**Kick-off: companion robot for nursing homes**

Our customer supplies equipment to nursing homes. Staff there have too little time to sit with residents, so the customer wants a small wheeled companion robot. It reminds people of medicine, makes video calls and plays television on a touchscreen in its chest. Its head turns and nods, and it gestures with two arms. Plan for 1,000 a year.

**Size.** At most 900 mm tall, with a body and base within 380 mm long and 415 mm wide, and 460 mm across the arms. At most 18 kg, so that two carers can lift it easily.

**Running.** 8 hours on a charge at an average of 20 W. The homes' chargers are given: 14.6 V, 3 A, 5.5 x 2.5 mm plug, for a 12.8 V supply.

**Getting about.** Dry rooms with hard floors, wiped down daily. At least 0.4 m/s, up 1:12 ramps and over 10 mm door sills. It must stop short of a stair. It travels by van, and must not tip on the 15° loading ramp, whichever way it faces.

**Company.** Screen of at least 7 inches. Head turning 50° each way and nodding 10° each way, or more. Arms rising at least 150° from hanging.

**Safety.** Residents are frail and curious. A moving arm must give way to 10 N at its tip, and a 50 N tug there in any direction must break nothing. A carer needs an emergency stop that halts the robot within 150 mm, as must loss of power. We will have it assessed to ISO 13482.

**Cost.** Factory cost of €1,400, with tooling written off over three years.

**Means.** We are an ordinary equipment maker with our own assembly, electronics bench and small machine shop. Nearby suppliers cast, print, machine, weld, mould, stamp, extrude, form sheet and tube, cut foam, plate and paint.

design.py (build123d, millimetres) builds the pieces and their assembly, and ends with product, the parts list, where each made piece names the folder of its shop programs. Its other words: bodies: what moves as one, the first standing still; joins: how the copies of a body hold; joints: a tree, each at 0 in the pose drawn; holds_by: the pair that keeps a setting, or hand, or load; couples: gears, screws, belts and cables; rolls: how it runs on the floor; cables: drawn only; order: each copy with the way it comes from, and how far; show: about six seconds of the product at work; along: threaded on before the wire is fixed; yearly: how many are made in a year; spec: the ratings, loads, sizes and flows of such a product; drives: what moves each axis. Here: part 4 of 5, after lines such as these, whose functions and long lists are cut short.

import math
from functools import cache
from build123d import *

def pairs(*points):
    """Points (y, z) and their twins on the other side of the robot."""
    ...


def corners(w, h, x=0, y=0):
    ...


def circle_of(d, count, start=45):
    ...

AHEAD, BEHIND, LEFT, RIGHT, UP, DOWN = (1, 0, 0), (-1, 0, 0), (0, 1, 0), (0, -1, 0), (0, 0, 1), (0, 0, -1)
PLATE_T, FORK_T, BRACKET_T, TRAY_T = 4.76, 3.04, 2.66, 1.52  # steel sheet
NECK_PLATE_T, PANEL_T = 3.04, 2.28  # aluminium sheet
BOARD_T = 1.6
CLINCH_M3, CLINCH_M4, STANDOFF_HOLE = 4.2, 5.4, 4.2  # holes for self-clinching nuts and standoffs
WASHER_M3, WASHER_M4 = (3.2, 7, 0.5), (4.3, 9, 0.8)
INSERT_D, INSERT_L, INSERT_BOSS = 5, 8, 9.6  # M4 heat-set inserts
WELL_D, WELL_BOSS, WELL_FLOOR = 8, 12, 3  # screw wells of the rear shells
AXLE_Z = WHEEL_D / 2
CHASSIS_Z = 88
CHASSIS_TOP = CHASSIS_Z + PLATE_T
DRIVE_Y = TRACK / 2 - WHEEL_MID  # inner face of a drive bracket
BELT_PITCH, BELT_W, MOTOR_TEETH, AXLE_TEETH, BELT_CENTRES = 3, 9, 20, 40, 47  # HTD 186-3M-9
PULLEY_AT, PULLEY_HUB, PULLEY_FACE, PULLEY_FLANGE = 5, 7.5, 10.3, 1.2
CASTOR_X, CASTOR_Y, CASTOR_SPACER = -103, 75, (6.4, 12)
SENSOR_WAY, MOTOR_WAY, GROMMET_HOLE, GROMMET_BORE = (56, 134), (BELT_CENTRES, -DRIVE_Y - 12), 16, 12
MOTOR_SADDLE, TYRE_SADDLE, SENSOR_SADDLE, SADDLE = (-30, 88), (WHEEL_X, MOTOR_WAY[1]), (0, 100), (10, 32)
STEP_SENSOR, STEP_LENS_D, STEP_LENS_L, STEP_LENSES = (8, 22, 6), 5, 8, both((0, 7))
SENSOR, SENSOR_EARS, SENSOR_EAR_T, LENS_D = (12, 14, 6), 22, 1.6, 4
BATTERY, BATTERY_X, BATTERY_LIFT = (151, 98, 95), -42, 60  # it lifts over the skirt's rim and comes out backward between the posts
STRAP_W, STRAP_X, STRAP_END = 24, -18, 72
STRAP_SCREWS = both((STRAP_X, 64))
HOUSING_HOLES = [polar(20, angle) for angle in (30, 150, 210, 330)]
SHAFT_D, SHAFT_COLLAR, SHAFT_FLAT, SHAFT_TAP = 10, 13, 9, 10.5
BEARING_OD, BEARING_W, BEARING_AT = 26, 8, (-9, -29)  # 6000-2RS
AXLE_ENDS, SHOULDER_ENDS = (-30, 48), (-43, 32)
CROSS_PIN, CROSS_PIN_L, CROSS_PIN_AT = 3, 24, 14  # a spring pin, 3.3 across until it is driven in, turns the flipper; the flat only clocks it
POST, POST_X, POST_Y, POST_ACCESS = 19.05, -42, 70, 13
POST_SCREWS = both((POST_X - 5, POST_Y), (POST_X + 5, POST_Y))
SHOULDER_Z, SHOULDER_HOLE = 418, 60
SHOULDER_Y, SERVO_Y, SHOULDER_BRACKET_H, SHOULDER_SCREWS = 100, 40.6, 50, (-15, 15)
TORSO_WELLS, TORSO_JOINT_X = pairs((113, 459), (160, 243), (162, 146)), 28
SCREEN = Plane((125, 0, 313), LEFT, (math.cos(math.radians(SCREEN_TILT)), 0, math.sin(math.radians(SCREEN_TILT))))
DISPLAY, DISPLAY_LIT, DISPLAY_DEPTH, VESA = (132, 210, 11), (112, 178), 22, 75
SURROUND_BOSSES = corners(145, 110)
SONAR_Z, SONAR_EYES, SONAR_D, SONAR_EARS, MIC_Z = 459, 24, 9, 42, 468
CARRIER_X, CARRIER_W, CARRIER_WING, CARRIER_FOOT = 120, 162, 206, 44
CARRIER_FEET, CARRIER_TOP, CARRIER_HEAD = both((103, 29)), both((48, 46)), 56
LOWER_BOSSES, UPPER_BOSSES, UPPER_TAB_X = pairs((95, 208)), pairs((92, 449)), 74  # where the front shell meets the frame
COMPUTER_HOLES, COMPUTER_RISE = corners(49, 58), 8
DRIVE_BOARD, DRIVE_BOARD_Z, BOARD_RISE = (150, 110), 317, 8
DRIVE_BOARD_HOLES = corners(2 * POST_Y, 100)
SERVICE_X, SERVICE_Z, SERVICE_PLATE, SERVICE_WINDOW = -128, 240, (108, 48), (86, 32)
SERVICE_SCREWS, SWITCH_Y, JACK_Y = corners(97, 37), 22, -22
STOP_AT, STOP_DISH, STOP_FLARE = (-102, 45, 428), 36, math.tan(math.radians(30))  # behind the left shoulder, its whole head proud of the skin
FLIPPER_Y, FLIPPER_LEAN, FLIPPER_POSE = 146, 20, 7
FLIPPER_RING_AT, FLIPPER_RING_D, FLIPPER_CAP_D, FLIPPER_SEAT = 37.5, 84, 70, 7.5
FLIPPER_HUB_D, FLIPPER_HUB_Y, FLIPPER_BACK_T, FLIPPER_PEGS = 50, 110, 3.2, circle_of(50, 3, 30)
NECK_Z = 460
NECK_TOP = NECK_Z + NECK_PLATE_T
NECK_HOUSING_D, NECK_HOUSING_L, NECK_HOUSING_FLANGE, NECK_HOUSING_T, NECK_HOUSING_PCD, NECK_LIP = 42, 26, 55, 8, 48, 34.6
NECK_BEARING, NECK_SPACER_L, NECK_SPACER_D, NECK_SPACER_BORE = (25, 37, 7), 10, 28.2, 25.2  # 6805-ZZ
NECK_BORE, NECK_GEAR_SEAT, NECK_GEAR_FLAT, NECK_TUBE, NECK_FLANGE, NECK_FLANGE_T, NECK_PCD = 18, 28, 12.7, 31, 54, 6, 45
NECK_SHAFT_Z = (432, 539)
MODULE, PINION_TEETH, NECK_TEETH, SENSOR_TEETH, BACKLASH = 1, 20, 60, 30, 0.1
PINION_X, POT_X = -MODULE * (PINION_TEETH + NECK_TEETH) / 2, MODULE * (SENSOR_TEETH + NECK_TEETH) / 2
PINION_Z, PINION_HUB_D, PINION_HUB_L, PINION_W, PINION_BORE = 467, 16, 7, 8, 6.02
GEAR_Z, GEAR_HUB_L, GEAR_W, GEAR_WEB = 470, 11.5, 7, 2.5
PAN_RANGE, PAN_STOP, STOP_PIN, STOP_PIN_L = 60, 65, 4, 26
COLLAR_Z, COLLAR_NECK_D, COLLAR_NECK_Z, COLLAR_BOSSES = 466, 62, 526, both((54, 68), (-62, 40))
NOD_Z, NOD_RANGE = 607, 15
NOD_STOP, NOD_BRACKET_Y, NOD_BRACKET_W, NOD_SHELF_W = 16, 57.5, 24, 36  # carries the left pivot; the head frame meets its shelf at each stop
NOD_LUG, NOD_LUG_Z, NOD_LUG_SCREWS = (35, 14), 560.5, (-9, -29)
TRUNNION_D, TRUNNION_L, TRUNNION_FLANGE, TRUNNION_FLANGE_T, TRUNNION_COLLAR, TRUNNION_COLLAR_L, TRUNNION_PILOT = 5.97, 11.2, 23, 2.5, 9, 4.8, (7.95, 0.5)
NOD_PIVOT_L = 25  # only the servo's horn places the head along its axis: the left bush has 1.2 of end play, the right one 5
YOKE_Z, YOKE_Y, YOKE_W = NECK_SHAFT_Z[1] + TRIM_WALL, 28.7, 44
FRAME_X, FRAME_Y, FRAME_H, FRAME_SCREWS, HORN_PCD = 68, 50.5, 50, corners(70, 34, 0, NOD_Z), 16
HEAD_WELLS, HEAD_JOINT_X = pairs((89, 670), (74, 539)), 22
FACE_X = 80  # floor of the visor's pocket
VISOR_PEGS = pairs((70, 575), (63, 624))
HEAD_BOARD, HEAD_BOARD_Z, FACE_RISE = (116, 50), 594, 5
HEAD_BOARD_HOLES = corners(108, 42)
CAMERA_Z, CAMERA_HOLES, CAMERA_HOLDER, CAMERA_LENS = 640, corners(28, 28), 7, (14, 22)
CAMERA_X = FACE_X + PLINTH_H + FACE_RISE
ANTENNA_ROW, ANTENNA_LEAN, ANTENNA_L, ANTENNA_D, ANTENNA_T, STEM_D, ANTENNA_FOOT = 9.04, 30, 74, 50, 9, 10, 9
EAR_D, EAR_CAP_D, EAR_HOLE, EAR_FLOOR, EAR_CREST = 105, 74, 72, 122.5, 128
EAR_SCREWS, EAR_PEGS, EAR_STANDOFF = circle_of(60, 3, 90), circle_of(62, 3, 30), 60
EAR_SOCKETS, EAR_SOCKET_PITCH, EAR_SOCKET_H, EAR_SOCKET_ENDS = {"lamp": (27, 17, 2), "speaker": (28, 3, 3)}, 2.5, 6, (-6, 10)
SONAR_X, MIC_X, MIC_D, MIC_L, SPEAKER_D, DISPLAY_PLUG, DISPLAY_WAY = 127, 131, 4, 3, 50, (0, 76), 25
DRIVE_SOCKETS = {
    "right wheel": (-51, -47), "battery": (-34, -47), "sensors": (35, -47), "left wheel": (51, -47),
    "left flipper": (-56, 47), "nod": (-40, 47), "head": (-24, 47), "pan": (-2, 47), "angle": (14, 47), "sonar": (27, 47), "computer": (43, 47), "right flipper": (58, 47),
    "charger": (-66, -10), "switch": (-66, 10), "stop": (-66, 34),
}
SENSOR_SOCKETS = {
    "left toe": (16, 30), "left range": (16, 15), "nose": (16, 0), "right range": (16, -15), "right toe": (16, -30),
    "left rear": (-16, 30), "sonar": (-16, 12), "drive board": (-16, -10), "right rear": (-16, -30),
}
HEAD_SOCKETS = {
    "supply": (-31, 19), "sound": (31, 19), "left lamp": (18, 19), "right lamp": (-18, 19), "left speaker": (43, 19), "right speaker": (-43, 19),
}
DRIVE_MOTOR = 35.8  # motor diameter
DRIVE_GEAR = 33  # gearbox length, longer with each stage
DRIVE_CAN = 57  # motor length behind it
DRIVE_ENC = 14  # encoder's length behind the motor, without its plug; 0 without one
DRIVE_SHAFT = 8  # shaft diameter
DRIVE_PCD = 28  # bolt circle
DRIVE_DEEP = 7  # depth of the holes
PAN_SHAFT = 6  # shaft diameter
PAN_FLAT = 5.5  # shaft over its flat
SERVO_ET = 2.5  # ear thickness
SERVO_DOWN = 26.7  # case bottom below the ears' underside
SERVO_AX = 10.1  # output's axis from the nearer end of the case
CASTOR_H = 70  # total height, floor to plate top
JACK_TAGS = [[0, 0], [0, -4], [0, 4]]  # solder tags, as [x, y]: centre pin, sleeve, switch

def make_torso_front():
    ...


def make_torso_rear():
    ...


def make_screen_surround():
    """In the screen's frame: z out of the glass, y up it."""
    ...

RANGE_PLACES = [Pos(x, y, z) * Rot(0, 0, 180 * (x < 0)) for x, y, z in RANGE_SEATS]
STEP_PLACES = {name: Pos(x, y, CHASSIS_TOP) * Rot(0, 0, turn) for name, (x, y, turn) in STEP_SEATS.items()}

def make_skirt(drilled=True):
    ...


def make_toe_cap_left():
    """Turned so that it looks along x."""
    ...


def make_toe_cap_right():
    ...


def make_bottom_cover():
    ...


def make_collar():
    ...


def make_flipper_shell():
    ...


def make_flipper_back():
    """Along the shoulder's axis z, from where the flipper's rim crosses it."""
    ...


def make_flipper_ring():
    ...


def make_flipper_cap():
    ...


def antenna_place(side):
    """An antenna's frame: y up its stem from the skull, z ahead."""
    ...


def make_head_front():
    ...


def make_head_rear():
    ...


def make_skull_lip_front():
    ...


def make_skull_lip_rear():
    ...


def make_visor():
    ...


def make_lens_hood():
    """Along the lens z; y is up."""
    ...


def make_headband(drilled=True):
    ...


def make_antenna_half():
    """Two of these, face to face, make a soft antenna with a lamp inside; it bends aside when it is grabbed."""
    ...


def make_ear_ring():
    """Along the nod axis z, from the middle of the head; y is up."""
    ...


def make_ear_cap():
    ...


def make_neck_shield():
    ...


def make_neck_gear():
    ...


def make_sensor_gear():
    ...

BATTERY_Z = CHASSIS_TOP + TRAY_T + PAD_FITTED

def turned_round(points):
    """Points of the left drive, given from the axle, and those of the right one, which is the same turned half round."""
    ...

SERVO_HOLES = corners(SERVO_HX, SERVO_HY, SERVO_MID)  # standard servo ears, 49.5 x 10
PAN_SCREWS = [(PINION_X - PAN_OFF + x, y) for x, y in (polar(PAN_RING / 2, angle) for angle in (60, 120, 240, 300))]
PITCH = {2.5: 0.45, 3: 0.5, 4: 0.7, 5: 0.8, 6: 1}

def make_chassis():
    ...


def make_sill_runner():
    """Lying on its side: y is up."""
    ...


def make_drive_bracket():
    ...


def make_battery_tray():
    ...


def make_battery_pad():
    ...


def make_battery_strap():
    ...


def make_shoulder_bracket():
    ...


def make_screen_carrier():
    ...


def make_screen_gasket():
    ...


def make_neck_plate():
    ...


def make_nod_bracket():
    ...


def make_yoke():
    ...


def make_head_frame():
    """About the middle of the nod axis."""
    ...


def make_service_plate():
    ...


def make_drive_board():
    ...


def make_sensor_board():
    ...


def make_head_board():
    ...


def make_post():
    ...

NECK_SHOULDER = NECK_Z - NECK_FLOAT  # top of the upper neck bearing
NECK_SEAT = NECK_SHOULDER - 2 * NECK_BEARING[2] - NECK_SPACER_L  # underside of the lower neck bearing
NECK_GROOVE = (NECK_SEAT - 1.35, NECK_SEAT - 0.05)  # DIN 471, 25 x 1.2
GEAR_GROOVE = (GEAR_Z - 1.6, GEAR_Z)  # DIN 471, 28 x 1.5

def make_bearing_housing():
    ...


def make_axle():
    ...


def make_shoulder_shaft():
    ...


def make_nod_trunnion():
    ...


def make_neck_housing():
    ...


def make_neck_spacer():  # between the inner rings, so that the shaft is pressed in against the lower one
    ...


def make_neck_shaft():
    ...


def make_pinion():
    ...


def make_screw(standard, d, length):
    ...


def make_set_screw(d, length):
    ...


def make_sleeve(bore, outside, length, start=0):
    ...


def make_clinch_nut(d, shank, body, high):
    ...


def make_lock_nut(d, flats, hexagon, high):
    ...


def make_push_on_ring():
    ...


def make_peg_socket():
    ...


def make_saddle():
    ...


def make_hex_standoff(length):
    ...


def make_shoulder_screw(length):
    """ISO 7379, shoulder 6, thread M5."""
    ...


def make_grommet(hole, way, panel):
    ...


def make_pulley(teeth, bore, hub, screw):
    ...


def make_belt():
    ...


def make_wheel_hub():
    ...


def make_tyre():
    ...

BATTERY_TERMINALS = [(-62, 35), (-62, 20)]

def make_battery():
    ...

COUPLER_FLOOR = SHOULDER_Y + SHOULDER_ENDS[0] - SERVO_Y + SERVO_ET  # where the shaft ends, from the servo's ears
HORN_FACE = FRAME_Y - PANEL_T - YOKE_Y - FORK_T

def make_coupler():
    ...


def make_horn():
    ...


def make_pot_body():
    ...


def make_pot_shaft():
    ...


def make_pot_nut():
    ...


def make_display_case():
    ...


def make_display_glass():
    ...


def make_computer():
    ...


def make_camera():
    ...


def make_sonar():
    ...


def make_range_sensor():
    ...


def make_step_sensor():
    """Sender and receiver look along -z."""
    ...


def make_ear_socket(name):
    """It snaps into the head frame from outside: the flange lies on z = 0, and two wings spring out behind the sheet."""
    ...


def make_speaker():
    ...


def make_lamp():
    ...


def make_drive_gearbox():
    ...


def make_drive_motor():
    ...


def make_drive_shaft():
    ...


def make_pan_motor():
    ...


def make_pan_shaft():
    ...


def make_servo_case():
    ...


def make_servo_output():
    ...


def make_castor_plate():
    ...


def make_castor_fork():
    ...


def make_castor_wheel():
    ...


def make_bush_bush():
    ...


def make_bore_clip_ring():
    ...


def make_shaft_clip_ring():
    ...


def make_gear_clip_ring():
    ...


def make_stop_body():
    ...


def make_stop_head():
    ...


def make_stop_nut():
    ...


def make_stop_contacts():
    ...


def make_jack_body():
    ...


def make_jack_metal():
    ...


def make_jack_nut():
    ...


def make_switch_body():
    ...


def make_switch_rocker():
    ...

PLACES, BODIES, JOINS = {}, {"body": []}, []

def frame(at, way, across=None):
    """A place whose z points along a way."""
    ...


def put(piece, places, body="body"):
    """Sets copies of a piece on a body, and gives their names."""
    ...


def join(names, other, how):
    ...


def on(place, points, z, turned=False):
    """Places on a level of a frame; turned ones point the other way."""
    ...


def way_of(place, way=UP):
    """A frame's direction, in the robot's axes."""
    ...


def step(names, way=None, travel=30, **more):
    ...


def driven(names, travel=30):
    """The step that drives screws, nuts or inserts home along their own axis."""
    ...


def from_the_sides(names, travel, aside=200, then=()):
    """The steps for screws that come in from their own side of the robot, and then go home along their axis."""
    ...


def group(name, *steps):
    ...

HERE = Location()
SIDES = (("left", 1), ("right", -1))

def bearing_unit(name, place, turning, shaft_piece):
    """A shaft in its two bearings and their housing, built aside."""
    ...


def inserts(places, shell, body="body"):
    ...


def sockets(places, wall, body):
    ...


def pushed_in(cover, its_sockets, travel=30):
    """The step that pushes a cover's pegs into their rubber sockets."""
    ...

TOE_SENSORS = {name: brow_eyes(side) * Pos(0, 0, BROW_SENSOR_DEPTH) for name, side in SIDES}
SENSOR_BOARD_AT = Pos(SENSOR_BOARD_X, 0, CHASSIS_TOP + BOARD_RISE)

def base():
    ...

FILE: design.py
def shoulder_axis(side, y):
    """A flipper's frame on the shoulder axis: z outward, y away from its tip."""
    return Pos(0, 0, SHOULDER_Z) * Rot(0, FLIPPER_POSE, 0) * frame((0, side * y, 0), (0, side, 0), (-side, 0, 0))


def shoulder_module(name, side):
    turn, flipper = Pos(0, 0, SHOULDER_Z) * Rot(90 - 90 * side, 0, 0), f"{name} flipper"
    place, servo = turn * frame((0, SHOULDER_Y, 0), LEFT, AHEAD), turn * frame((0, SERVO_Y - SERVO_ET, 0), LEFT, BEHIND)
    spline, inward = shoulder_axis(side, SERVO_Y - SERVO_ET), (0, -side, 0)
    output = put("Servo output", spline, flipper)
    return [
        group(
            f"{name} shoulder",
            step(put("Shoulder bracket", turn)),
            bearing_unit(flipper, place, shoulder_axis(side, SHOULDER_Y), "Shoulder shaft"),
            step([f"@{flipper} bearings"], path=[[0, -3 * side, 0], [80, 0, 0]]),
            driven(put("Screw M3x8", on(place, HOUSING_HOLES, FORK_T))),
            driven(join(put("Cross pin", shoulder_axis(side, SHOULDER_Y + CROSS_PIN_AT) * Rot(-90, 0, 0), flipper), [f"Shoulder shaft-{1 + (side < 0)}"], "press")),
            step(join(put("Servo coupler", spline, flipper), output, "press"), inward, 40),  # a push fit on the 25-tooth spline
            driven(put("Set screw M4x5", spline * frame((SHAFT_FLAT - SHAFT_D / 2 + 5, 0, COUPLER_FLOOR + 5), AHEAD), flipper), 10),
            step(put("Servo", servo) + output, inward),
            driven(put("Flange screw M3x6", on(servo, [(-x, y) for x, y in SERVO_HOLES], 0, True)), 40),
        ),
        step([f"@{name} shoulder"], UP, 90),
        driven(put("Cap screw M4x30", [frame((POST_X - POST / 2, side * POST_Y, SHOULDER_Z + z), BEHIND) for z in SHOULDER_SCREWS]), 35),
        *[step(put("Lock nut M4", frame((POST_X + POST / 2 + FORK_T, side * POST_Y, SHOULDER_Z + z), AHEAD)), path=[[9, 0, 0], [0, 0, 2 * z]]) for z in SHOULDER_SCREWS],
    ]


COMPUTER = SCREEN.location * Pos(0, 0, -DISPLAY_DEPTH - COMPUTER_RISE) * Rot(0, 180, 0)
DRIVE_BOARD_AT = frame((POST_X - POST / 2 - BOARD_RISE, 0, DRIVE_BOARD_Z), BEHIND, RIGHT)
SERVICE = frame((SERVICE_X - PANEL_T, 0, SERVICE_Z), BEHIND, RIGHT)
STOP = frame(STOP_AT, BEHIND, RIGHT)
HEAD_BOARD_AT = frame((FACE_X + FACE_RISE, 0, HEAD_BOARD_Z), AHEAD, LEFT)


def electronics():
    screen, carrier = SCREEN.location, put("Screen carrier", HERE)
    display = put("Display", screen)
    return [
        group(
            "screen",
            step(carrier),
            driven(join(put("Clinch nut M4", on(HERE, CARRIER_TOP, NECK_Z - PANEL_T, True)), carrier, "press")),
            step(join(put("Clinch standoff", on(screen, COMPUTER_HOLES, -DISPLAY_DEPTH, True)), carrier, "press"), way_of(screen)),
            driven(join(put("Display grommet", on(screen, [DISPLAY_PLUG], -DISPLAY_DEPTH, True)), carrier, "snap")),
            step(display + put("Display glass", screen), way_of(screen)),
            driven(put("Screw M4x8", on(screen, corners(VESA, VESA), -DISPLAY_DEPTH - PANEL_T, True))),
            driven(join(put("Screen gasket", screen), display, "glue")),
            driven(put("Computer", COMPUTER)),
            driven(put("Cap screw M2.5x6", on(COMPUTER, COMPUTER_HOLES, BOARD_T))),
        ),
        step(["@screen"], UP, 400),
        *from_the_sides(put("Screw M4x6", on(HERE, CARRIER_FEET, CHASSIS_TOP + PANEL_T)), 70),
    ]


def supply():
    """Drive board and battery go in from behind, after the screws of collar, chest and surround."""
    return [
        driven(put("Standoff M3x8", on(DRIVE_BOARD_AT, DRIVE_BOARD_HOLES, -BOARD_RISE))),
        driven(put("Drive board", DRIVE_BOARD_AT)),
        driven(put("Screw M3x5", on(DRIVE_BOARD_AT, DRIVE_BOARD_HOLES, BOARD_T))),
        step(put("Battery", Pos(BATTERY_X, 0, BATTERY_Z)), path=[[0, 0, BATTERY_LIFT], [-280, 0, 0]]),
        step(put("Battery strap", Pos(STRAP_X, 0, CHASSIS_TOP)), path=[[0, 0, 105], [0, 260, 0]]),
        *from_the_sides(put("Screw M4x6", on(HERE, STRAP_SCREWS, CHASSIS_TOP + TRAY_T)), 70),
    ]


def neck():
    housing, shaft, collar = put("Neck housing", Pos(0, 0, NECK_Z)), put("Neck shaft", HERE, "neck"), put("Collar", HERE)
    bearings = [join(put("Bearing 6805 inner ring", Pos(0, 0, z), "neck"), shaft, "press") + put("Bearing 6805 outer ring", Pos(0, 0, z)) for z in (NECK_SEAT, NECK_SHOULDER - NECK_BEARING[2])]
    motor, pot = Pos(PINION_X, 0, NECK_Z) * Rot(0, 0, -90), Pos(POT_X, 0, NECK_Z)
    in_mesh = lambda teeth: Rot(0, 0, 180 / teeth)
    pinion = Pos(PINION_X, 0, PINION_Z) * in_mesh(PINION_TEETH)
    pot_shaft = put("Potentiometer shaft", pot * in_mesh(SENSOR_TEETH), "pan sensor")
    return [
        group(
            "neck drive",
            step(housing),
            step(bearings[0], UP, 40),
            step(put("Neck spacer", Pos(0, 0, NECK_SEAT + NECK_BEARING[2]), "neck"), UP),
            step(bearings[1], UP),
            step(join(put("Stop pin", Pos(NECK_HOUSING_PCD / 2, 0, NECK_Z - NECK_HOUSING_T)), housing, "press"), UP),
            step(put("Neck plate", HERE), UP, 50),
            driven(put("Screw M3x8", on(HERE, circle_of(NECK_HOUSING_PCD, 4), NECK_TOP))),
            step(put("Pan motor", motor) + put("Pan motor shaft", motor * in_mesh(PINION_TEETH), "pan motor"), DOWN, 50),
            driven(put("Washer M3", on(HERE, PAN_SCREWS, NECK_TOP))),  # the gearbox's threads are only 3 deep
            driven(put("Screw M3x6", on(HERE, PAN_SCREWS, NECK_TOP + WASHER_M3[2]))),
            step(put("Pinion", pinion, "pan motor"), UP),
            driven(put("Set screw M3x5", pinion * frame((PAN_FLAT - PAN_SHAFT / 2 + 5, 0, PINION_HUB_L / 2), AHEAD), "pan motor"), 10),
            step(put("Potentiometer", pot) + pot_shaft, DOWN),
            driven(put("Potentiometer nut", pot)),
            group(
                "neck spindle",
                step(shaft),
                step(join(put("Neck gear", Pos(0, 0, GEAR_Z), "neck"), shaft, "press"), DOWN, 60),
                step(join(put("Gear circlip", Pos(0, 0, GEAR_GROOVE[0] + 0.05), "neck"), shaft, "snap"), DOWN, 45),
            ),
            step(["@neck spindle"], UP, 60),
            step(join(put("Shaft circlip", Pos(0, 0, NECK_GROOVE[0] + 0.05), "neck"), shaft, "snap"), DOWN, 15),
            step(join(put("Sensor gear", Pos(POT_X, 0, GEAR_Z) * in_mesh(SENSOR_TEETH), "pan sensor"), pot_shaft, "press"), UP),
            step(join(put("Push-on ring", Pos(POT_X, 0, GEAR_Z + GEAR_HUB_L), "pan sensor"), pot_shaft, "clamp"), UP),
        ),
        step(["@neck drive"], UP, 90),
        driven(put("Cap screw M4x16", on(HERE, POST_SCREWS, NECK_TOP))),
        driven(put("Screw M4x8", on(HERE, CARRIER_TOP, NECK_TOP))),
        group("collar", step(collar), inserts(on(HERE, COLLAR_BOSSES, NECK_TOP, True), collar)),
        step(["@collar"], UP, 90),
        driven(put("Screw M4x10", on(HERE, COLLAR_BOSSES, NECK_Z, True)), 200),
    ]


def from_behind(x, points):
    return [frame((x, y, z), BEHIND) for y, z in points]


def chest():
    front, surround = put("Torso front", HERE), put("Screen surround", SCREEN.location)
    sonar = frame((SONAR_X - BOARD_T, 0, SONAR_Z), AHEAD, LEFT)
    return [
        group(
            "chest",
            step(front),
            inserts(from_behind(TORSO_JOINT_X, TORSO_WELLS) + from_behind(CARRIER_X, LOWER_BOSSES) + from_behind(UPPER_TAB_X, UPPER_BOSSES), front),
            step(join(put("Microphone", from_behind(MIC_X, pairs((SONAR_EYES / 2, MIC_Z)))), front, "glue"), BEHIND, 10),
            step(put("Ultrasonic sensor", sonar), BEHIND),
            driven(put("Tapping screw 2.2x6.5", on(sonar, pairs((SONAR_EARS / 2, 0)), 0, True))),
        ),
        step(["@chest"], AHEAD, 200),
        driven(put("Screw M4x10", from_behind(CARRIER_X - PANEL_T, LOWER_BOSSES)), 300),
        driven(put("Screw M4x10", from_behind(UPPER_TAB_X - NECK_PLATE_T, UPPER_BOSSES)), 300),
        group("surround", step(surround), inserts(on(SCREEN.location, SURROUND_BOSSES, -DISPLAY_DEPTH, True), surround)),
        step(["@surround"], way_of(SCREEN.location), 80),
        driven(put("Screw M4x10", on(SCREEN.location, SURROUND_BOSSES, -DISPLAY_DEPTH - PANEL_T, True)), 300),  # through the posts
    ]


def back_shell():
    """It goes on after the head, when every lead from the neck is plugged in."""
    rear, plate = put("Torso rear", HERE), put("Service plate", SERVICE * Pos(0, 0, -PANEL_T))
    switch, jack = (SERVICE * Pos(x, 0, 0) for x in (SWITCH_Y, JACK_Y))
    return [
        group(
            "service panel",
            step(plate),
            step(join(put("Main switch", switch), plate, "snap") + put("Main switch rocker", switch, "rocker"), BEHIND),
            step(put("Charging jack", jack) + put("Charging jack contacts", jack), BEHIND),
            step(put("Charging jack nut", jack), AHEAD),
        ),
        group(
            "back",
            step(rear),
            step(put("Stop button", STOP) + put("Stop button head", STOP, "mushroom"), BEHIND, 40),
            step(put("Stop button nut", STOP), AHEAD, 40),
            step(put("Stop button contacts", STOP), AHEAD, 40),
            step(["@service panel"], BEHIND, 70),
            driven(put("Tapping screw 2.9x9.5", on(SERVICE, SERVICE_SCREWS, 0)), 40),
        ),
        step(["@back"], BEHIND, 200),  # its three leads are plugged in while it stands 200 off
        driven(put("Cap screw M4x10", from_behind(TORSO_JOINT_X - WELL_FLOOR, TORSO_WELLS)), 120),
    ]


def flipper(name, side):
    body, axis = f"{name} flipper", shoulder_axis(side, FLIPPER_Y)
    blade = axis * Rot(-FLIPPER_LEAN, 0, 0)
    seat = blade * Pos(0, -FLIPPER_RING_AT, FLIPPER_SEAT)
    end = shoulder_axis(side, SHOULDER_Y + SHOULDER_ENDS[1] + 2.5)
    back = put("Flipper back", axis, body)
    shell = join(put("Flipper shell", blade, body), back, "glue")
    cap_sockets = sockets(on(seat, FLIPPER_PEGS, 0), shell, body)
    return [
        group(f"{name} blade", step(back), driven(shell), driven(cap_sockets)),
        step([f"@{name} blade"], way_of(axis), 60),
        driven(put("Washer M4", end, body), 50),
        driven(put("End screw", end * Pos(0, 0, WASHER_M4[2]), body), 50),
        driven(put("Flipper ring", seat, body)),
        pushed_in(put("Flipper cap", seat, body), cap_sockets),
    ]


def ear_place(side):
    return frame((0, 0, NOD_Z), (0, side, 0), (-side, 0, 0))


def ear_socket_place(name, side):
    x, z, _ = EAR_SOCKETS[name]
    return frame((x, side * FRAME_Y, NOD_Z + z), (0, side, 0), AHEAD)


def antenna(name, side, band, skull):
    place = antenna_place(side)
    first = join(join(put("Antenna half", place, "head"), band, "glue"), skull, "snap")
    lamp = join(put("Antenna lamp", place * frame((0, ANTENNA_L - ANTENNA_D / 2, 0), LEFT, AHEAD), "head"), first, "glue")
    second = join(join(put("Antenna half", place * Rot(0, 180, 0), "head"), first, "glue"), skull, "snap")
    return [group(f"{name} antenna", step(first), step(lamp, BEHIND), step(second, BEHIND)), step([f"@{name} antenna"], way_of(place, LEFT))]


def ear(side):
    place = ear_place(side)
    ring = put("Ear ring", place, "head")
    cap_sockets = sockets(on(place, EAR_PEGS, EAR_FLOOR), ring, "head")
    return [
        driven(ring),
        driven(cap_sockets),
        driven(put("Screw M3x16", on(place, EAR_SCREWS, EAR_FLOOR), "head")),
        driven(join(put("Loudspeaker", place * Pos(0, 0, EAR_FLOOR), "head"), ring, "glue")),  # plugged in through the ring first
        pushed_in(put("Ear cap", place * Pos(0, 0, EAR_FLOOR), "head"), cap_sockets),
    ]


def head():
    servo, camera = frame((0, YOKE_Y + FORK_T, NOD_Z), LEFT, DOWN), frame((CAMERA_X, 0, CAMERA_Z), AHEAD, LEFT)
    front, band, head_frame = put("Head front", HERE, "head"), put("Headband", HERE, "head"), put("Head frame", Pos(0, 0, NOD_Z), "head")
    output, bracket, lens = put("Servo output", servo, "head"), put("Nod bracket", HERE, "neck"), put("Camera", camera, "head")
    rear = put("Head rear", HERE, "head")
    visor_sockets = sockets([frame((FACE_X, y, z), AHEAD) for y, z in VISOR_PEGS], front, "head")
    clinch_nuts = [driven(join(put("Clinch nut M3", on(ear_place(side), EAR_SCREWS, FRAME_Y - PANEL_T, True), "head"), head_frame, "press"), 10) for _, side in SIDES]
    ear_sockets = [driven(join(put(f"{name.capitalize()} socket", ear_socket_place(name, side), "head"), head_frame, "snap"), 10) for name in EAR_SOCKETS for _, side in SIDES]
    lug = [frame((x, YOKE_Y + 2 * FORK_T, NOD_LUG_Z), LEFT) for x in NOD_LUG_SCREWS]
    return [
        step(put("Neck shield", Pos(0, 0, NECK_SHAFT_Z[1]), "neck"), UP),
        step(put("Yoke", HERE, "neck"), UP),
        driven(put("Screw M4x12", on(HERE, circle_of(NECK_PCD, 4), YOKE_Z + FORK_T), "neck")),
        step(put("Servo", servo, "neck") + output, LEFT, 40),
        driven(put("Flange screw M3x6", on(servo, [(-x, y) for x, y in SERVO_HOLES], SERVO_ET), "neck")),
        driven(join(put("Servo horn", servo, "head"), output, "press")),  # a push fit on the 25-tooth spline
        group(
            "face",
            step(front),
            inserts(from_behind(HEAD_JOINT_X, HEAD_WELLS), front, "head"),
            step(join(put("Skull lip front", HERE, "head"), front, "glue"), path=[[0, 0, 10], [-120, 0, 0]]),
            step(put("Head board", HEAD_BOARD_AT, "head") + lens, AHEAD, 60),
            driven(put("Tapping screw 2.2x6.5", on(HEAD_BOARD_AT, HEAD_BOARD_HOLES, BOARD_T) + on(camera, CAMERA_HOLES, BOARD_T), "head"), 50),
            driven(join(put("Lens hood", camera * Pos(0, 0, BOARD_T + CAMERA_HOLDER), "head"), lens, "glue")),
            driven(visor_sockets),
            group("head frame", step(head_frame), *clinch_nuts, *ear_sockets),
            step(["@head frame"], BEHIND, 90),
            driven(put("Tapping screw 2.9x9.5", from_behind(FRAME_X - PANEL_T, FRAME_SCREWS), "head")),
            driven(join(put("Nod bush", ear_place(-1) * Pos(0, 0, FRAME_Y), "head"), head_frame, "press")),
        ),
        step(["@face"], AHEAD, 160),  # with its leads laid to the ears' sockets; those for the neck go down its bore now, while the back is open
        driven(put("Screw M3x5", servo * Pos(0, 0, HORN_FACE), "head"), 90),
        driven(put("Nod trunnion", ear_place(1) * Pos(0, 0, FRAME_Y), "head"), 90),
        driven(put("Screw M3x8", on(ear_place(1), circle_of(HORN_PCD, 4), FRAME_Y + TRUNNION_FLANGE_T), "head")),
        group("nod bracket", step(bracket), driven(join(put("Nod bush", frame((0, NOD_BRACKET_Y, NOD_Z), RIGHT), "neck"), bracket, "press"), 10)),
        step(["@nod bracket"], path=[[0, 6, 0], [0, 0, 4], [-120, 0, 0]]),
        driven(put("Washer M4", lug, "neck"), 100),
        driven(put("Screw M4x8", [place * Pos(0, 0, WASHER_M4[2]) for place in lug], "neck"), 100),
        driven(put("Shoulder screw 6x25", ear_place(-1) * Pos(0, 0, YOKE_Y + FORK_T), "neck"), 40),
        step(put("Lock nut M5", frame((0, -YOKE_Y, NOD_Z), LEFT), "neck"), path=[[0, 10, 0], [-80, 0, 0]]),
        *[driven(put("Standoff M3x60", on(ear_place(side), EAR_SCREWS, FRAME_Y), "head"), 90) for _, side in SIDES],
        group("skull", step(rear), step(join(put("Skull lip rear", HERE, "head"), rear, "glue"), path=[[0, 0, 10], [120, 0, 0]])),
        step(["@skull"], BEHIND, 160),
        driven(put("Cap screw M4x10", from_behind(HEAD_JOINT_X - WELL_FLOOR, HEAD_WELLS), "head"), 110),
        step(band, UP, 90),
        *[s for name, side in SIDES for s in antenna(name, side, band, front)],  # each lamp's lead drops past the ear's opening, and is plugged in there
        *ear(1),
        *ear(-1),
        pushed_in(put("Visor", HERE, "head"), visor_sockets, 60),  # last, when the head's leads are plugged in
    ]


ORDER = [*base(), *shoulder_module(*SIDES[0]), *shoulder_module(*SIDES[1]), *electronics(), *neck(), *chest(), *supply(), *head(), *back_shell(), *flipper(*SIDES[0]), *flipper(*SIDES[1])]


# ================================================================ cables
def cable(d, colour, *way):
    """A cable along corners, which it rounds; a body's name among them says what carries the corners that follow."""
    body, stations = "body", []
    for item in way:
        if isinstance(item, str):
            body = item
        else:
            stations.append((body, Vector(item)))
    legs = [b - a for (_, a), (_, b) in zip(stations, stations[1:])]
    room = [leg.length * (0.95 if k in (0, len(legs) - 1) else 0.49) for k, leg in enumerate(legs)]
    through = [(*stations[0], legs[0])]
    for k, (body, corner) in enumerate(stations[1:-1]):
        before, after = legs[k].normalized(), legs[k + 1].normalized()
        half = math.radians(before.get_angle(after)) / 2
        back = min(room[k], room[k + 1], 8 * d * math.tan(half))
        crown = corner + (after - before).normalized() * back * math.tan(half / 2)
        through += [(body, corner - before * back, before), (body, crown, before + after), (body, corner + after * back, after)]
    through.append((*stations[-1], legs[-1]))
    return {"d": d, "finish": f"{colour} rubber", "through": [[body, [round(v, 2) for v in at], [round(v, 3) for v in along.normalized()]] for body, at, along in through]}


def at(place, *point):
    return (place * Pos(*point)).position


def from_drive_board(socket, x, pin=0, row=0):
    """From a socket straight back to x."""
    u, v = DRIVE_SOCKETS[socket]
    start = at(DRIVE_BOARD_AT, u + pin, v + row, BOARD_T + 0.5)
    return [start, (x, start.Y, start.Z)]


def from_head_board(socket, x, y, z):
    """From a socket forward to x, and over to where the cable goes back through a window."""
    start = at(HEAD_BOARD_AT, *HEAD_SOCKETS[socket], BOARD_T + 0.5)
    return [start, (x, start.Y, start.Z), (x, y, z)]


def up_the_neck(x, y, z):
    """From a height under the shoulders up the neck's bore, and on close to the nod axis."""
    return [(x, y, z), "neck", (x, y, 566), "head", (28 + x, 2 * y, 596 - x)]


def from_sensor_board(socket, z):
    """From a socket straight up to z."""
    start = at(SENSOR_BOARD_AT, *SENSOR_SOCKETS[socket], BOARD_T + 0.5)
    return [start, (start.X, start.Y, z)]


def through_saddle(socket, s, over, z):
    """From a socket of the sensor board up to a height, round the battery's front, and out behind the tyre at z."""
    start, top = from_sensor_board(socket, over)
    return [start, top, (start.X, s * 55, over), (30, s * 55, z), (SENSOR_SADDLE[0], s * 55, z)]


def into_step_sensor(place, end, run=12):
    """Straight into the back of a step sensor, which has a socket at each end."""
    y = end * STEP_LENSES[0][1]
    return [at(place, 0, y, STEP_SENSOR[2] + run), at(place, 0, y, STEP_SENSOR[2])]


def sensor_cables(name, s):
    """The range and step sensors of one side. All leads lie on top of the chassis, but for the last 60 to the toe."""
    front, rear, heel, tail = RANGE_PLACES[s < 0], RANGE_PLACES[2 + (s < 0)], STEP_PLACES[f"{name} heel"], STEP_PLACES[f"{name} tail"]
    x, y = SENSOR_WAY[0], s * SENSOR_WAY[1]
    return [
        cable(2, "grey", *through_saddle(f"{name} toe", s, 130, 108), (SENSOR_SADDLE[0], y, 108), (x, y, 108), (x, y, 80), (80, s * 130, 80), *into_step_sensor(TOE_SENSORS[name], s, 10)),
        cable(2, "grey", *from_sensor_board(f"{name} range", 140), (104, s * 58, 158), at(front, 0, 0, 22), at(front, 0, 0, SENSOR[2])),
        cable(2, "grey", *through_saddle(f"{name} rear", s, 122, 102), (SENSOR_SADDLE[0], s * 124, 102), *into_step_sensor(heel, -1)),
        cable(2, "grey", *into_step_sensor(heel, 1, 8)[::-1], (-112, s * 112, 108), *into_step_sensor(tail, 1)),
        cable(2, "grey", *into_step_sensor(tail, -1)[::-1], (-120, s * 58, 124), (-120, s * 58, 171), at(rear, 0, 0, 20), at(rear, 0, 0, SENSOR[2])),
    ]


def wheel_cable(name, s):
    """Outside the post and the strap, and down through the chassis to the plug of a motor, which lies across the middle."""
    (x, y), outside = turned_round([MOTOR_WAY])[s < 0], -s * MOTOR_SADDLE[1]
    along = [(-8, outside, 120), (24, y, 120)] if s > 0 else [(-8, outside, 120)]
    return cable(5, "black", *from_drive_board(f"{name} wheel", -90), (-88, -s * 62, 205), (-72, outside, 165), (-68, outside, 120), *along, (x, y, 120), (x, y, MOTOR_PLUG_Z), (x, -s * MOTOR_PLUG_Y, MOTOR_PLUG_Z))


def flipper_cable(name, side):
    outlet = side * (SERVO_Y - SERVO_ET + 4 - SERVO_DOWN)
    return cable(1.3, "orange", *from_drive_board(f"{name} flipper", -82), (-82, side * 52, OVER_BOARD), (-22, side * 30, OVER_BOARD), (-22, outlet, SHOULDER_Z), (-SERVO_AX + 1, outlet, SHOULDER_Z))


def head_cables(name, side):
    """From the head board to the backs of the sockets in the head frame, and from their mouths to loudspeaker and lamp."""
    stem, lamp, speaker, (back, mouth) = antenna_place(side), ear_socket_place("lamp", side), ear_socket_place("speaker", side), EAR_SOCKET_ENDS
    return [
        cable(2, "black", "head", *from_head_board(f"{name} speaker", 106, side * 35, 636), (54, side * 35, 636), at(speaker, 0, 0, back - 8), at(speaker, 0, 0, back)),
        cable(2, "black", "head", at(speaker, 0, 0, 3), at(speaker, 0, 0, mouth + 12), (16, side * 95, NOD_Z), (16, side * (EAR_FLOOR - 6), NOD_Z)),
        cable(1.8, "white", "head", *from_head_board(f"{name} lamp", 106, side * 27, 636), (52, side * 27, 636), at(lamp, 0, 0, back - 8), at(lamp, 0, 0, back)),
        cable(1.8, "white", "head", at(lamp, 0, 0, 3), at(lamp, 0, 0, mouth + 16), (20, side * 70, 660), at(stem, 0, -30, 0), at(stem, 0, ANTENNA_L - ANTENNA_D / 2 - 4, 0)),
    ]


MOTOR_PLUG_Y, MOTOR_PLUG_Z = DRIVE_GEAR + DRIVE_CAN + DRIVE_ENC + 4 - DRIVE_Y, AXLE_Z + 0.2 * DRIVE_MOTOR
TERMINAL_Z, NOD_OUTLET = BATTERY_Z + BATTERY[2] + 7, YOKE_Y + FORK_T + 4 - SERVO_DOWN
OVER_BOARD = DRIVE_BOARD_Z + DRIVE_BOARD[1] / 2 + 12
CABLES = [
    # battery, main switch, charging jack and stop button
    *[cable(2.6, colour, *from_drive_board("battery", -86, pin), (-86, y, 222), (BATTERY_X + x, y, 214), (BATTERY_X + x, y, TERMINAL_Z)) for (x, y), colour, pin in zip(BATTERY_TERMINALS, ("red", "black"), (-2.5, 2.5))],
    *[cable(2.6, "red", *from_drive_board("switch", -93 + 2 * k, 2.5 * k), (-95 + 2 * k, -SWITCH_Y + 8, 300 - 3 * k), (-95 + 2 * k, -SWITCH_Y + 8, 264), (-95 + 2 * k, -SWITCH_Y, SERVICE_Z - 3.5 * k), at(SERVICE, SWITCH_Y, -3.5 * k, -22)) for k in (1, -1)],
    *[cable(2, colour, *from_drive_board("charger", -112 - z, 0, z), (-112 - z, -JACK_Y + 8, 275), (-100 - z, -JACK_Y, 258), (-100 - z, -JACK_Y, SERVICE_Z + z), at(SERVICE, JACK_Y, z, -18.5))
      for colour, (_, z) in zip(("red", "black", "yellow"), JACK_TAGS)],
    *[cable(1.4, "yellow", *from_drive_board("stop", -90 + k, 1.2 * k), (-90 + k, 58, 390), at(STOP, -4.4, -26, -44 + 2 * k), at(STOP, -4.4, -6.7 * k, -44 + 2 * k), at(STOP, -4.4, -6.7 * k, -34)) for k in (1, -1)],
    # wheels and the sensors of the base; flippers
    *[wheel_cable(name, side) for name, side in SIDES],
    cable(3, "grey", *through_saddle("drive board", -1, 132, 113), (SENSOR_SADDLE[0], -118, 113), (-70, -118, 113), (-90, -104, 215), (-104, -66, 268), *from_drive_board("sensors", -104)[::-1]),
    cable(2, "grey", *from_sensor_board("nose", 121), *into_step_sensor(STEP_PLACES["nose"], 1, 18)),
    *[c for name, side in SIDES for c in sensor_cables(name, side)],
    *[flipper_cable(name, side) for name, side in SIDES],
    # pan motor, its potentiometer, and the ultrasonic sensor
    cable(3.5, "black", *from_drive_board("pan", -98), (-98, 31, 377), (PINION_X - 18, 31, 377), (PINION_X - 18, 0, 377), (PINION_X - 18, 0, 393.2)),
    cable(2.4, "grey", *from_drive_board("angle", -82), (-82, -14, OVER_BOARD), (POT_X, -30, OVER_BOARD), (52, -30, 430), (POT_X, -30, 456), (POT_X, -17.5, 457.9)),
    cable(2.5, "grey", *from_sensor_board("sonar", 390), (56, -14, 420), (58, -14, 443), (76, -6, 443), (100, 0, SONAR_Z), (SONAR_X - BOARD_T - 4, 0, SONAR_Z)),
    # computer: supply and serial line, display, microphones
    cable(4, "black", *from_drive_board("computer", -88), (-88, -42, OVER_BOARD + 7), (0, -42, OVER_BOARD), at(COMPUTER, 24.5, 14, 45), at(COMPUTER, 24.5, 14, 9.6)),
    cable(4, "black", at(COMPUTER, 0, 28, 6.6), at(COMPUTER, 0, 28, 24), at(COMPUTER, *DISPLAY_PLUG, 24), at(COMPUTER, *DISPLAY_PLUG, -15)),
    *[cable(1, "white", (MIC_X - MIC_L, y, z), (124.2, y, z), (124.2, y, 453), (85, 20 + y / 8, 450), (58, 22 + y / 8, 445), at(COMPUTER, -24.5 - y / 9, 16, 28), at(COMPUTER, -24.5 - y / 9, 16, 9.6))
      for y, z in pairs((SONAR_EYES / 2, MIC_Z))],
    # up the neck: nod servo, head board's supply, sound, camera
    cable(1.3, "orange", *from_drive_board("nod", -82), (-82, 36, OVER_BOARD), (-4, 3, OVER_BOARD + 3), "neck", (-4, 3, 560), (0, NOD_OUTLET, 580), (0, NOD_OUTLET, NOD_Z - SERVO_AX + 1)),
    cable(3, "black", *from_drive_board("head", -82), (-82, 22, OVER_BOARD), *up_the_neck(-3, -3, OVER_BOARD), (34, -31, 638.5), *from_head_board("supply", 108, -31, 638.5)[::-1]),
    cable(2.5, "grey", at(COMPUTER, -24.5, 0, 9.6), at(COMPUTER, -24.5, 0, 50), *up_the_neck(3, 3, 330), (38, 31, 638.5), *from_head_board("sound", 108, 31, 638.5)[::-1]),
    cable(3, "black", at(COMPUTER, 0, -52.5, 9), at(COMPUTER, 0, -78, 9), at(COMPUTER, 0, -78, 50), *up_the_neck(3, -3, 300), (40, 0, CAMERA_Z), (CAMERA_X - 4, 0, CAMERA_Z)),
    # loudspeakers and antenna lamps
    *[c for name, side in SIDES for c in head_cables(name, side)],
]


def copies(name, piece):
    return [place * piece for place in PLACES[name]]


if __name__ == "__main__":
    assembly = Compound(children=[
        *copies("Torso front", make_torso_front()),  # Torso front
        *copies("Torso rear", make_torso_rear()),  # Torso rear
        *copies("Screen surround", make_screen_surround()),  # Screen surround
        *copies("Skirt", make_skirt()),  # Skirt
        *copies("Toe cap left", make_toe_cap_left()),  # Toe cap left
        *copies("Toe cap right", make_toe_cap_right()),  # Toe cap right
        *copies("Bottom cover", make_bottom_cover()),  # Bottom cover
        *copies("Collar", make_collar()),  # Collar
        *copies("Flipper shell", make_flipper_shell()),  # Flipper shell
        *copies("Flipper back", make_flipper_back()),  # Flipper back
        *copies("Flipper ring", make_flipper_ring()),  # Flipper ring
        *copies("Flipper cap", make_flipper_cap()),  # Flipper cap
        *copies("Head front", make_head_front()),  # Head front
        *copies("Head rear", make_head_rear()),  # Head rear
        *copies("Skull lip front", make_skull_lip_front()),  # Skull lip front
        *copies("Skull lip rear", make_skull_lip_rear()),  # Skull lip rear
        *copies("Visor", make_visor()),  # Visor
        *copies("Lens hood", make_lens_hood()),  # Lens hood
        *copies("Headband", make_headband()),  # Headband
        *copies("Antenna half", make_antenna_half()),  # Antenna half
        *copies("Ear ring", make_ear_ring()),  # Ear ring
        *copies("Ear cap", make_ear_cap()),  # Ear cap
        *copies("Neck shield", make_neck_shield()),  # Neck shield
        *copies("Neck gear", make_neck_gear()),  # Neck gear
        *copies("Sensor gear", make_sensor_gear()),  # Sensor gear
        *copies("Chassis", make_chassis()),  # Chassis
        *copies("Drive bracket", make_drive_bracket()),  # Drive bracket
        *copies("Battery tray", make_battery_tray()),  # Battery tray

        *copies("Battery pad", make_battery_pad()),  # Battery pad
        *copies("Battery strap", make_battery_strap()),  # Battery strap
        *copies("Shoulder bracket", make_shoulder_bracket()),  # Shoulder bracket
        *copies("Screen carrier", make_screen_carrier()),  # Screen carrier
        *copies("Screen gasket", make_screen_gasket()),  # Screen gasket
        *copies("Neck plate", make_neck_plate()),  # Neck plate
        *copies("Yoke", make_yoke()),  # Yoke
        *copies("Nod bracket", make_nod_bracket()),  # Nod bracket
        *copies("Nod trunnion", make_nod_trunnion()),  # Nod trunnion
        *copies("Head frame", make_head_frame()),  # Head frame
        *copies("Service plate", make_service_plate()),  # Service plate
        *copies("Drive board", make_drive_board()),  # Drive board
        *copies("Sensor board", make_sensor_board()),  # Sensor board
        *copies("Head board", make_head_board()),  # Head board
        *copies("Post", make_post()),  # Post
        *copies("Bearing housing", make_bearing_housing()),  # Bearing housing
        *copies("Axle", make_axle()),  # Axle
        *copies("Shoulder shaft", make_shoulder_shaft()),  # Shoulder shaft
        *copies("Neck housing", make_neck_housing()),  # Neck housing
        *copies("Neck spacer", make_neck_spacer()),  # Neck spacer
        *copies("Neck shaft", make_neck_shaft()),  # Neck shaft
        *copies("Pinion", make_pinion()),  # Pinion
        *copies("Wheel gearbox", make_drive_gearbox()),  # Wheel gearbox
        *copies("Wheel motor", make_drive_motor()),  # Wheel motor
        *copies("Wheel motor shaft", make_drive_shaft()),  # Wheel motor shaft
        *copies("Motor pulley", make_pulley(MOTOR_TEETH, DRIVE_SHAFT, 18, 4)),  # Motor pulley
        *copies("Axle pulley", make_pulley(AXLE_TEETH, SHAFT_D, 28, 5)),  # Axle pulley
        *copies("Belt", make_belt()),  # Belt
        *copies("Wheel hub", make_wheel_hub()),  # Wheel hub
        *copies("Tyre", make_tyre()),  # Tyre
        *copies("Castor plate", make_castor_plate()),  # Castor plate
        *copies("Castor fork", make_castor_fork()),  # Castor fork
        *copies("Castor wheel", make_castor_wheel()),  # Castor wheel
        *copies("Castor spacer", make_sleeve(*CASTOR_SPACER, CHASSIS_Z - CASTOR_H)),  # Castor spacer
        *copies("Sill runner", make_sill_runner()),  # Sill runner
        *copies("Shoulder screw 6x25", make_shoulder_screw(NOD_PIVOT_L)),  # Shoulder screw 6x25
        *copies("Bearing 6000 inner ring", make_sleeve(SHAFT_D, 15.1, BEARING_W)),  # Bearing 6000 inner ring
        *copies("Bearing 6000 outer ring", make_sleeve(15.2, BEARING_OD, BEARING_W)),  # Bearing 6000 outer ring
        *copies("Bearing 6805 inner ring", make_sleeve(NECK_BEARING[0], 28.8, NECK_BEARING[2])),  # Bearing 6805 inner ring
        *copies("Bearing 6805 outer ring", make_sleeve(28.9, *NECK_BEARING[1:])),  # Bearing 6805 outer ring
        *copies("Bore circlip", make_bore_clip_ring()),  # Bore circlip
        *copies("Shaft circlip", make_shaft_clip_ring()),  # Shaft circlip
        *copies("Grommet", make_grommet(GROMMET_HOLE, GROMMET_BORE, PLATE_T)),  # Grommet
        *copies("Display grommet", make_grommet(DISPLAY_WAY, DISPLAY_WAY - 5, PANEL_T)),  # Display grommet
        *copies("Gear circlip", make_gear_clip_ring()),  # Gear circlip
        *copies("Battery", make_battery()),  # Battery
        *copies("Range sensor", make_range_sensor()),  # Range sensor
        *copies("Step sensor", make_step_sensor()),  # Step sensor
        *copies("Servo", make_servo_case()),  # Servo
        *copies("Servo output", make_servo_output()),  # Servo output
        *copies("Servo coupler", make_coupler()),  # Servo coupler
        *copies("Servo horn", make_horn()),  # Servo horn
        *copies("Pan motor", make_pan_motor()),  # Pan motor
        *copies("Pan motor shaft", make_pan_shaft()),  # Pan motor shaft
        *copies("Potentiometer", make_pot_body()),  # Potentiometer
        *copies("Potentiometer shaft", make_pot_shaft()),  # Potentiometer shaft
        *copies("Potentiometer nut", make_pot_nut()),  # Potentiometer nut
        *copies("Stop pin", make_sleeve(0, STOP_PIN, STOP_PIN_L)),  # Stop pin
        *copies("Push-on ring", make_push_on_ring()),  # Push-on ring
        *copies("Peg socket", make_peg_socket()),  # Peg socket
        *copies("Cable saddle", make_saddle()),  # Cable saddle
        *copies("Cross pin", make_sleeve(0, CROSS_PIN, CROSS_PIN_L, -CROSS_PIN_L / 2)),  # Cross pin
        *copies("Washer M3", make_sleeve(*WASHER_M3)),  # Washer M3
        *copies("Washer M4", make_sleeve(*WASHER_M4)),  # Washer M4
        *copies("Lock nut M4", make_lock_nut(4, 7, 3.2, 5)),  # Lock nut M4
        *copies("Lock nut M5", make_lock_nut(5, 8, 4.7, 6.2)),  # Lock nut M5
        *copies("Flange screw M3x6", make_screw("ISO7380-2", 3, 6)),  # Flange screw M3x6
        *copies("End screw", make_screw("ISO4762", 4, 12)),  # End screw
        *copies("Nod bush", make_bush_bush()),  # Nod bush
        *copies("Display", make_display_case()),  # Display
        *copies("Display glass", make_display_glass()),  # Display glass
        *copies("Computer", make_computer()),  # Computer
        *copies("Camera", make_camera()),  # Camera
        *copies("Ultrasonic sensor", make_sonar()),  # Ultrasonic sensor
        *copies("Microphone", make_sleeve(0, MIC_D, MIC_L)),  # Microphone
        *copies("Loudspeaker", make_speaker()),  # Loudspeaker
        *copies("Antenna lamp", make_lamp()),  # Antenna lamp
        *copies("Lamp socket", make_ear_socket("lamp")),  # Lamp socket
        *copies("Speaker socket", make_ear_socket("speaker")),  # Speaker socket
        *copies("Stop button", make_stop_body()),  # Stop button
        *copies("Stop button head", make_stop_head()),  # Stop button head
        *copies("Stop button nut", make_stop_nut()),  # Stop button nut
        *copies("Stop button contacts", make_stop_contacts()),  # Stop button contacts
        *copies("Main switch", make_switch_body()),  # Main switch
        *copies("Main switch rocker", make_switch_rocker()),  # Main switch rocker
        *copies("Charging jack", make_jack_body()),  # Charging jack
        *copies("Charging jack contacts", make_jack_metal()),  # Charging jack contacts
        *copies("Charging jack nut", make_jack_nut()),  # Charging jack nut
        *copies("Insert M4", make_sleeve(4, INSERT_D, INSERT_L, -INSERT_L)),  # Insert M4
        *copies("Clinch nut M4", make_clinch_nut(4, CLINCH_M4, 7.9, 2)),  # Clinch nut M4
        *copies("Clinch nut M3", make_clinch_nut(3, CLINCH_M3, 6.3, 1.5)),  # Clinch nut M3
        *copies("Clinch standoff", make_sleeve(2.5, STANDOFF_HOLE, COMPUTER_RISE)),  # Clinch standoff
        *copies("Standoff M3x8", make_hex_standoff(BOARD_RISE)),  # Standoff M3x8
        *copies("Standoff M3x60", make_hex_standoff(EAR_STANDOFF)),  # Standoff M3x60
        *copies("Screw M3x5", make_screw("ISO7380", 3, 5)),  # Screw M3x5
        *copies("Screw M3x6", make_screw("ISO7380", 3, 6)),  # Screw M3x6
        *copies("Screw M3x8", make_screw("ISO7380", 3, 8)),  # Screw M3x8
        *copies("Screw M3x10", make_screw("ISO7380", 3, 10)),  # Screw M3x10
        *copies("Screw M3x16", make_screw("ISO7380", 3, 16)),  # Screw M3x16
        *copies("Screw M4x6", make_screw("ISO7380", 4, 6)),  # Screw M4x6
        *copies("Screw M4x8", make_screw("ISO7380", 4, 8)),  # Screw M4x8
        *copies("Screw M4x10", make_screw("ISO7380", 4, 10)),  # Screw M4x10
        *copies("Screw M4x12", make_screw("ISO7380", 4, 12)),  # Screw M4x12
        *copies("Screw M6x25", make_screw("ISO7380", 6, 25)),  # Screw M6x25
        *copies("Cap screw M2.5x6", make_screw("ISO4762", 2.5, 6)),  # Cap screw M2.5x6
        *copies("Cap screw M4x10", make_screw("ISO4762", 4, 10)),  # Cap screw M4x10
        *copies("Cap screw M4x16", make_screw("ISO4762", 4, 16)),  # Cap screw M4x16
        *copies("Cap screw M4x30", make_screw("ISO4762", 4, 30)),  # Cap screw M4x30
        *copies("Tapping screw 2.2x6.5", make_screw("TAPPING", 2.2, 6.5)),  # Tapping screw 2.2x6.5
        *copies("Tapping screw 2.9x9.5", make_screw("TAPPING", 2.9, 9.5)),  # Tapping screw 2.9x9.5
        *copies("Set screw M3x5", make_set_screw(3, 5)),  # Set screw M3x5
        *copies("Set screw M4x5", make_set_screw(4, 5)),  # Set screw M4x5
        *copies("Set screw M5x8", make_set_screw(5, 8)),  # Set screw M5x8
    ])


def threads(d, points, start, end, male=False, pitch=None):
    """Threads of a bought part that run along its z."""
    return [{"male": male, "d": d, "pitch": pitch or PITCH[d], "from": [x, y, start], "to": [x, y, end]} for x, y in points]


def cross_thread(d, start, end, z):
    """The thread for a set screw in a bought hub."""
    return [{"male": False, "d": d, "pitch": PITCH[d], "from": [start, 0, z], "to": [end, 0, z]}]


def hinge(name, on_body, moves, at, axis, **more):
    return {"name": name, "type": "hinge", "on": on_body, "moves": moves, "at": list(at), "axis": list(axis), **more}


product = {
    "name": "Nursing-home companion robot",
    "yearly": 1000,
    "pieces": {
        "Torso front": {"folder": "torso_front", "material": "ABS", "finish": "white plastic"},
        "Torso rear": {"folder": "torso_rear", "material": "ABS", "finish": "white plastic"},
        "Screen surround": {"folder": "screen_surround", "material": "ABS", "finish": "#b4b7bb paint"},
        "Skirt": {"folder": "skirt", "material": "ABS", "finish": "#17599b paint"},
        "Toe cap left": {"folder": "toe_cap_left", "material": "ABS", "finish": "white plastic"},
        "Toe cap right": {"folder": "toe_cap_right", "material": "ABS", "finish": "white plastic"},
        "Bottom cover": {"folder": "bottom_cover", "material": "ABS", "finish": "black plastic"},
        "Collar": {"folder": "collar", "material": "ABS", "finish": "#46b4e6 paint"},
        "Flipper shell": {"folder": "flipper_shell", "material": "ABS", "finish": "white plastic"},
        "Flipper back": {"folder": "flipper_back", "material": "ABS", "finish": "white plastic"},
        "Flipper ring": {"folder": "flipper_ring", "material": "ABS", "finish": "#a4a8ad plastic"},
        "Flipper cap": {"folder": "flipper_cap", "material": "ABS", "finish": "white plastic"},
        "Head front": {"folder": "head_front", "material": "ABS", "finish": "white plastic"},
        "Head rear": {"folder": "head_rear", "material": "ABS", "finish": "white plastic"},
        "Skull lip front": {"folder": "skull_lip_front", "material": "TPU", "finish": "black plastic"},
        "Skull lip rear": {"folder": "skull_lip_rear", "material": "TPU", "finish": "black plastic"},
        "Visor": {"folder": "visor", "material": "PC", "finish": "#0c0b10 plastic"},
        "Lens hood": {"folder": "lens_hood", "material": "foam", "finish": "black foam"},
        "Headband": {"folder": "headband", "material": "ABS", "finish": "#1d6db5 paint"},
        "Antenna half": {"folder": "antenna_half", "material": "TPU", "finish": "#2f7fe0 plastic"},
        "Ear ring": {"folder": "ear_ring", "material": "ABS", "finish": "#1d6db5 paint"},
        "Ear cap": {"folder": "ear_cap", "material": "ABS", "finish": "#1d6db5 paint"},
        "Neck shield": {"folder": "neck_shield", "material": "ABS", "finish": "black plastic"},
        "Neck gear": {"folder": "neck_gear", "material": "acetal (POM)", "finish": "white plastic"},
        "Sensor gear": {"folder": "sensor_gear", "material": "acetal (POM)", "finish": "white plastic"},
        "Chassis": {"folder": "chassis", "material": "mild steel S235", "finish": "zinc steel"},
        "Drive bracket": {"folder": "drive_bracket", "material": "steel DC01", "finish": "zinc steel"},
        "Battery tray": {"folder": "battery_tray", "material": "steel DC01", "finish": "zinc steel"},
        "Battery pad": {"folder": "battery_pad", "material": "foam", "finish": "black foam"},
        "Battery strap": {"folder": "battery_strap", "material": "steel DC01", "finish": "zinc steel"},
        "Shoulder bracket": {"folder": "shoulder_bracket", "material": "steel DC01", "finish": "zinc steel"},
        "Screen carrier": {"folder": "screen_carrier", "material": "aluminium 5052-H32", "finish": "aluminium"},
        "Screen gasket": {"folder": "screen_gasket", "material": "foam", "finish": "black foam"},
        "Neck plate": {"folder": "neck_plate", "material": "aluminium 5052-H32", "finish": "aluminium"},
        "Yoke": {"folder": "yoke", "material": "steel DC01", "finish": "zinc steel"},
        "Nod bracket": {"folder": "nod_bracket", "material": "steel DC01", "finish": "zinc steel"},
        "Nod trunnion": {"folder": "nod_trunnion", "material": "stainless steel 303", "finish": "stainless steel"},
        "Head frame": {"folder": "head_frame", "material": "aluminium 5052-H32", "finish": "aluminium"},
        "Service plate": {"folder": "service_plate", "material": "aluminium 5052-H32", "finish": "aluminium"},
        "Drive board": {"folder": "drive_board", "material": "FR4", "finish": "green"},
        "Sensor board": {"folder": "sensor_board", "material": "FR4", "finish": "green"},
        "Head board": {"folder": "head_board", "material": "FR4", "finish": "green"},
        "Post": {"folder": "post", "material": "aluminium 6061-T6", "finish": "aluminium"},
        "Bearing housing": {"folder": "bearing_housing", "material": "aluminium 6061-T6", "finish": "aluminium"},
        "Axle": {"folder": "axle", "material": "steel C45", "finish": "steel"},
        "Shoulder shaft": {"folder": "shoulder_shaft", "material": "steel C45", "finish": "steel"},
        "Neck housing": {"folder": "neck_housing", "material": "aluminium 6061-T6", "finish": "aluminium"},
        "Neck spacer": {"folder": "neck_spacer", "material": "aluminium 6061-T6", "finish": "aluminium"},
        "Neck shaft": {"folder": "neck_shaft", "material": "aluminium 6061-T6", "finish": "aluminium"},
        "Pinion": {"folder": "pinion", "material": "brass C360", "finish": "brass"},
        "Wheel gearbox": {"bought": "planetary gear motor 36 mm, 12 V, 200 rpm, 0.9 N m, encoder", "material": "steel and zinc", "finish": "steel", "grams": 151.8, "threads": threads(3, circle_of(DRIVE_PCD, 4), 0, -DRIVE_DEEP)},
        "Wheel motor": {"bought": "planetary gear motor 36 mm, 12 V, 200 rpm, 0.9 N m, encoder", "material": "zinc steel", "finish": "grey zinc steel", "grams": 227},
        "Wheel motor shaft": {"bought": "planetary gear motor 36 mm, 12 V, 200 rpm, 0.9 N m, encoder", "material": "steel C45", "finish": "steel", "grams": 11},
        "Motor pulley": {"bought": "timing pulley HTD 3M, 20 teeth, 9 mm belt, bore 8", "material": "aluminium 6061", "finish": "aluminium", "grams": 12, "threads": cross_thread(4, DRIVE_SHAFT / 2, 9, PULLEY_HUB / 2)},
        "Axle pulley": {"bought": "timing pulley HTD 3M, 40 teeth, 9 mm belt, bore 10", "material": "aluminium 6061", "finish": "aluminium", "grams": 45.7, "threads": cross_thread(5, SHAFT_D / 2, 14, PULLEY_HUB / 2)},
        "Belt": {"bought": "timing belt round-tooth 3 mm, 9 wide, endless, 186 long, 62 teeth", "material": "rubber", "finish": "black rubber", "grams": 4},
        "Wheel hub": {"bought": "drive wheel 125 x 30, polyurethane on nylon, 10 mm D bore", "material": "pa6", "finish": "grey plastic", "grams": 105},
        "Tyre": {"bought": "drive wheel 125 x 30, polyurethane on nylon, 10 mm D bore", "material": "polyurethane", "finish": "dark grey rubber", "grams": 112},
        "Castor plate": {"bought": "swivel castor, top plate 60 x 60, 50 x 20 rubber, 40 kg", "material": "zinc steel", "finish": "zinc steel", "grams": 86},
        "Castor fork": {"bought": "swivel castor, top plate 60 x 60, 50 x 20 rubber, 40 kg", "material": "zinc steel", "finish": "zinc steel", "grams": 93},
        "Castor wheel": {"bought": "swivel castor, top plate 60 x 60, 50 x 20 rubber, 40 kg", "material": "rubber", "finish": "grey", "grams": 33},
        "Castor spacer": {"bought": "aluminium round spacer M6 x 18, plain, outside 12", "material": "aluminium", "finish": "aluminium", "grams": 3.9},
        "Sill runner": {"folder": "sill_runner", "material": "acetal (POM)", "finish": "black plastic"},
        "Shoulder screw 6x25": {"bought": "shoulder screw 6 x 25, M5, ISO 7379, 12.9, with thread-locking patch", "material": "alloy steel 12.9", "finish": "blackened steel", "grams": 9.3, "threads": threads(5, [(0, 0)], 0, -9.5, True)},
        "Bearing 6000 inner ring": {"bought": "BEARING 6000"},
        "Bearing 6000 outer ring": {"bought": "BEARING 6000"},
        "Bearing 6805 inner ring": {"bought": "BEARING 6805"},
        "Bearing 6805 outer ring": {"bought": "BEARING 6805"},
        "Bore circlip": {"bought": "bore circlip DIN 472 26 x 1.2, groove 27.2 x 1.3", "material": "spring steel", "finish": "blackened spring steel", "grams": 1.6},
        "Shaft circlip": {"bought": "shaft circlip DIN 471 25 x 1.2, groove 23.9 x 1.3", "material": "spring steel", "finish": "blackened spring steel", "grams": 1.8},
        "Grommet": {"bought": "push-in rubber cable bush, 16 mm hole, 12 bore, 4.8 mm panel", "material": "rubber", "finish": "black rubber", "grams": 1.2},
        "Display grommet": {"bought": "push-in rubber cable bush, 25 mm hole, 20 bore, 2.3 mm panel", "material": "rubber", "finish": "black rubber", "grams": 2},
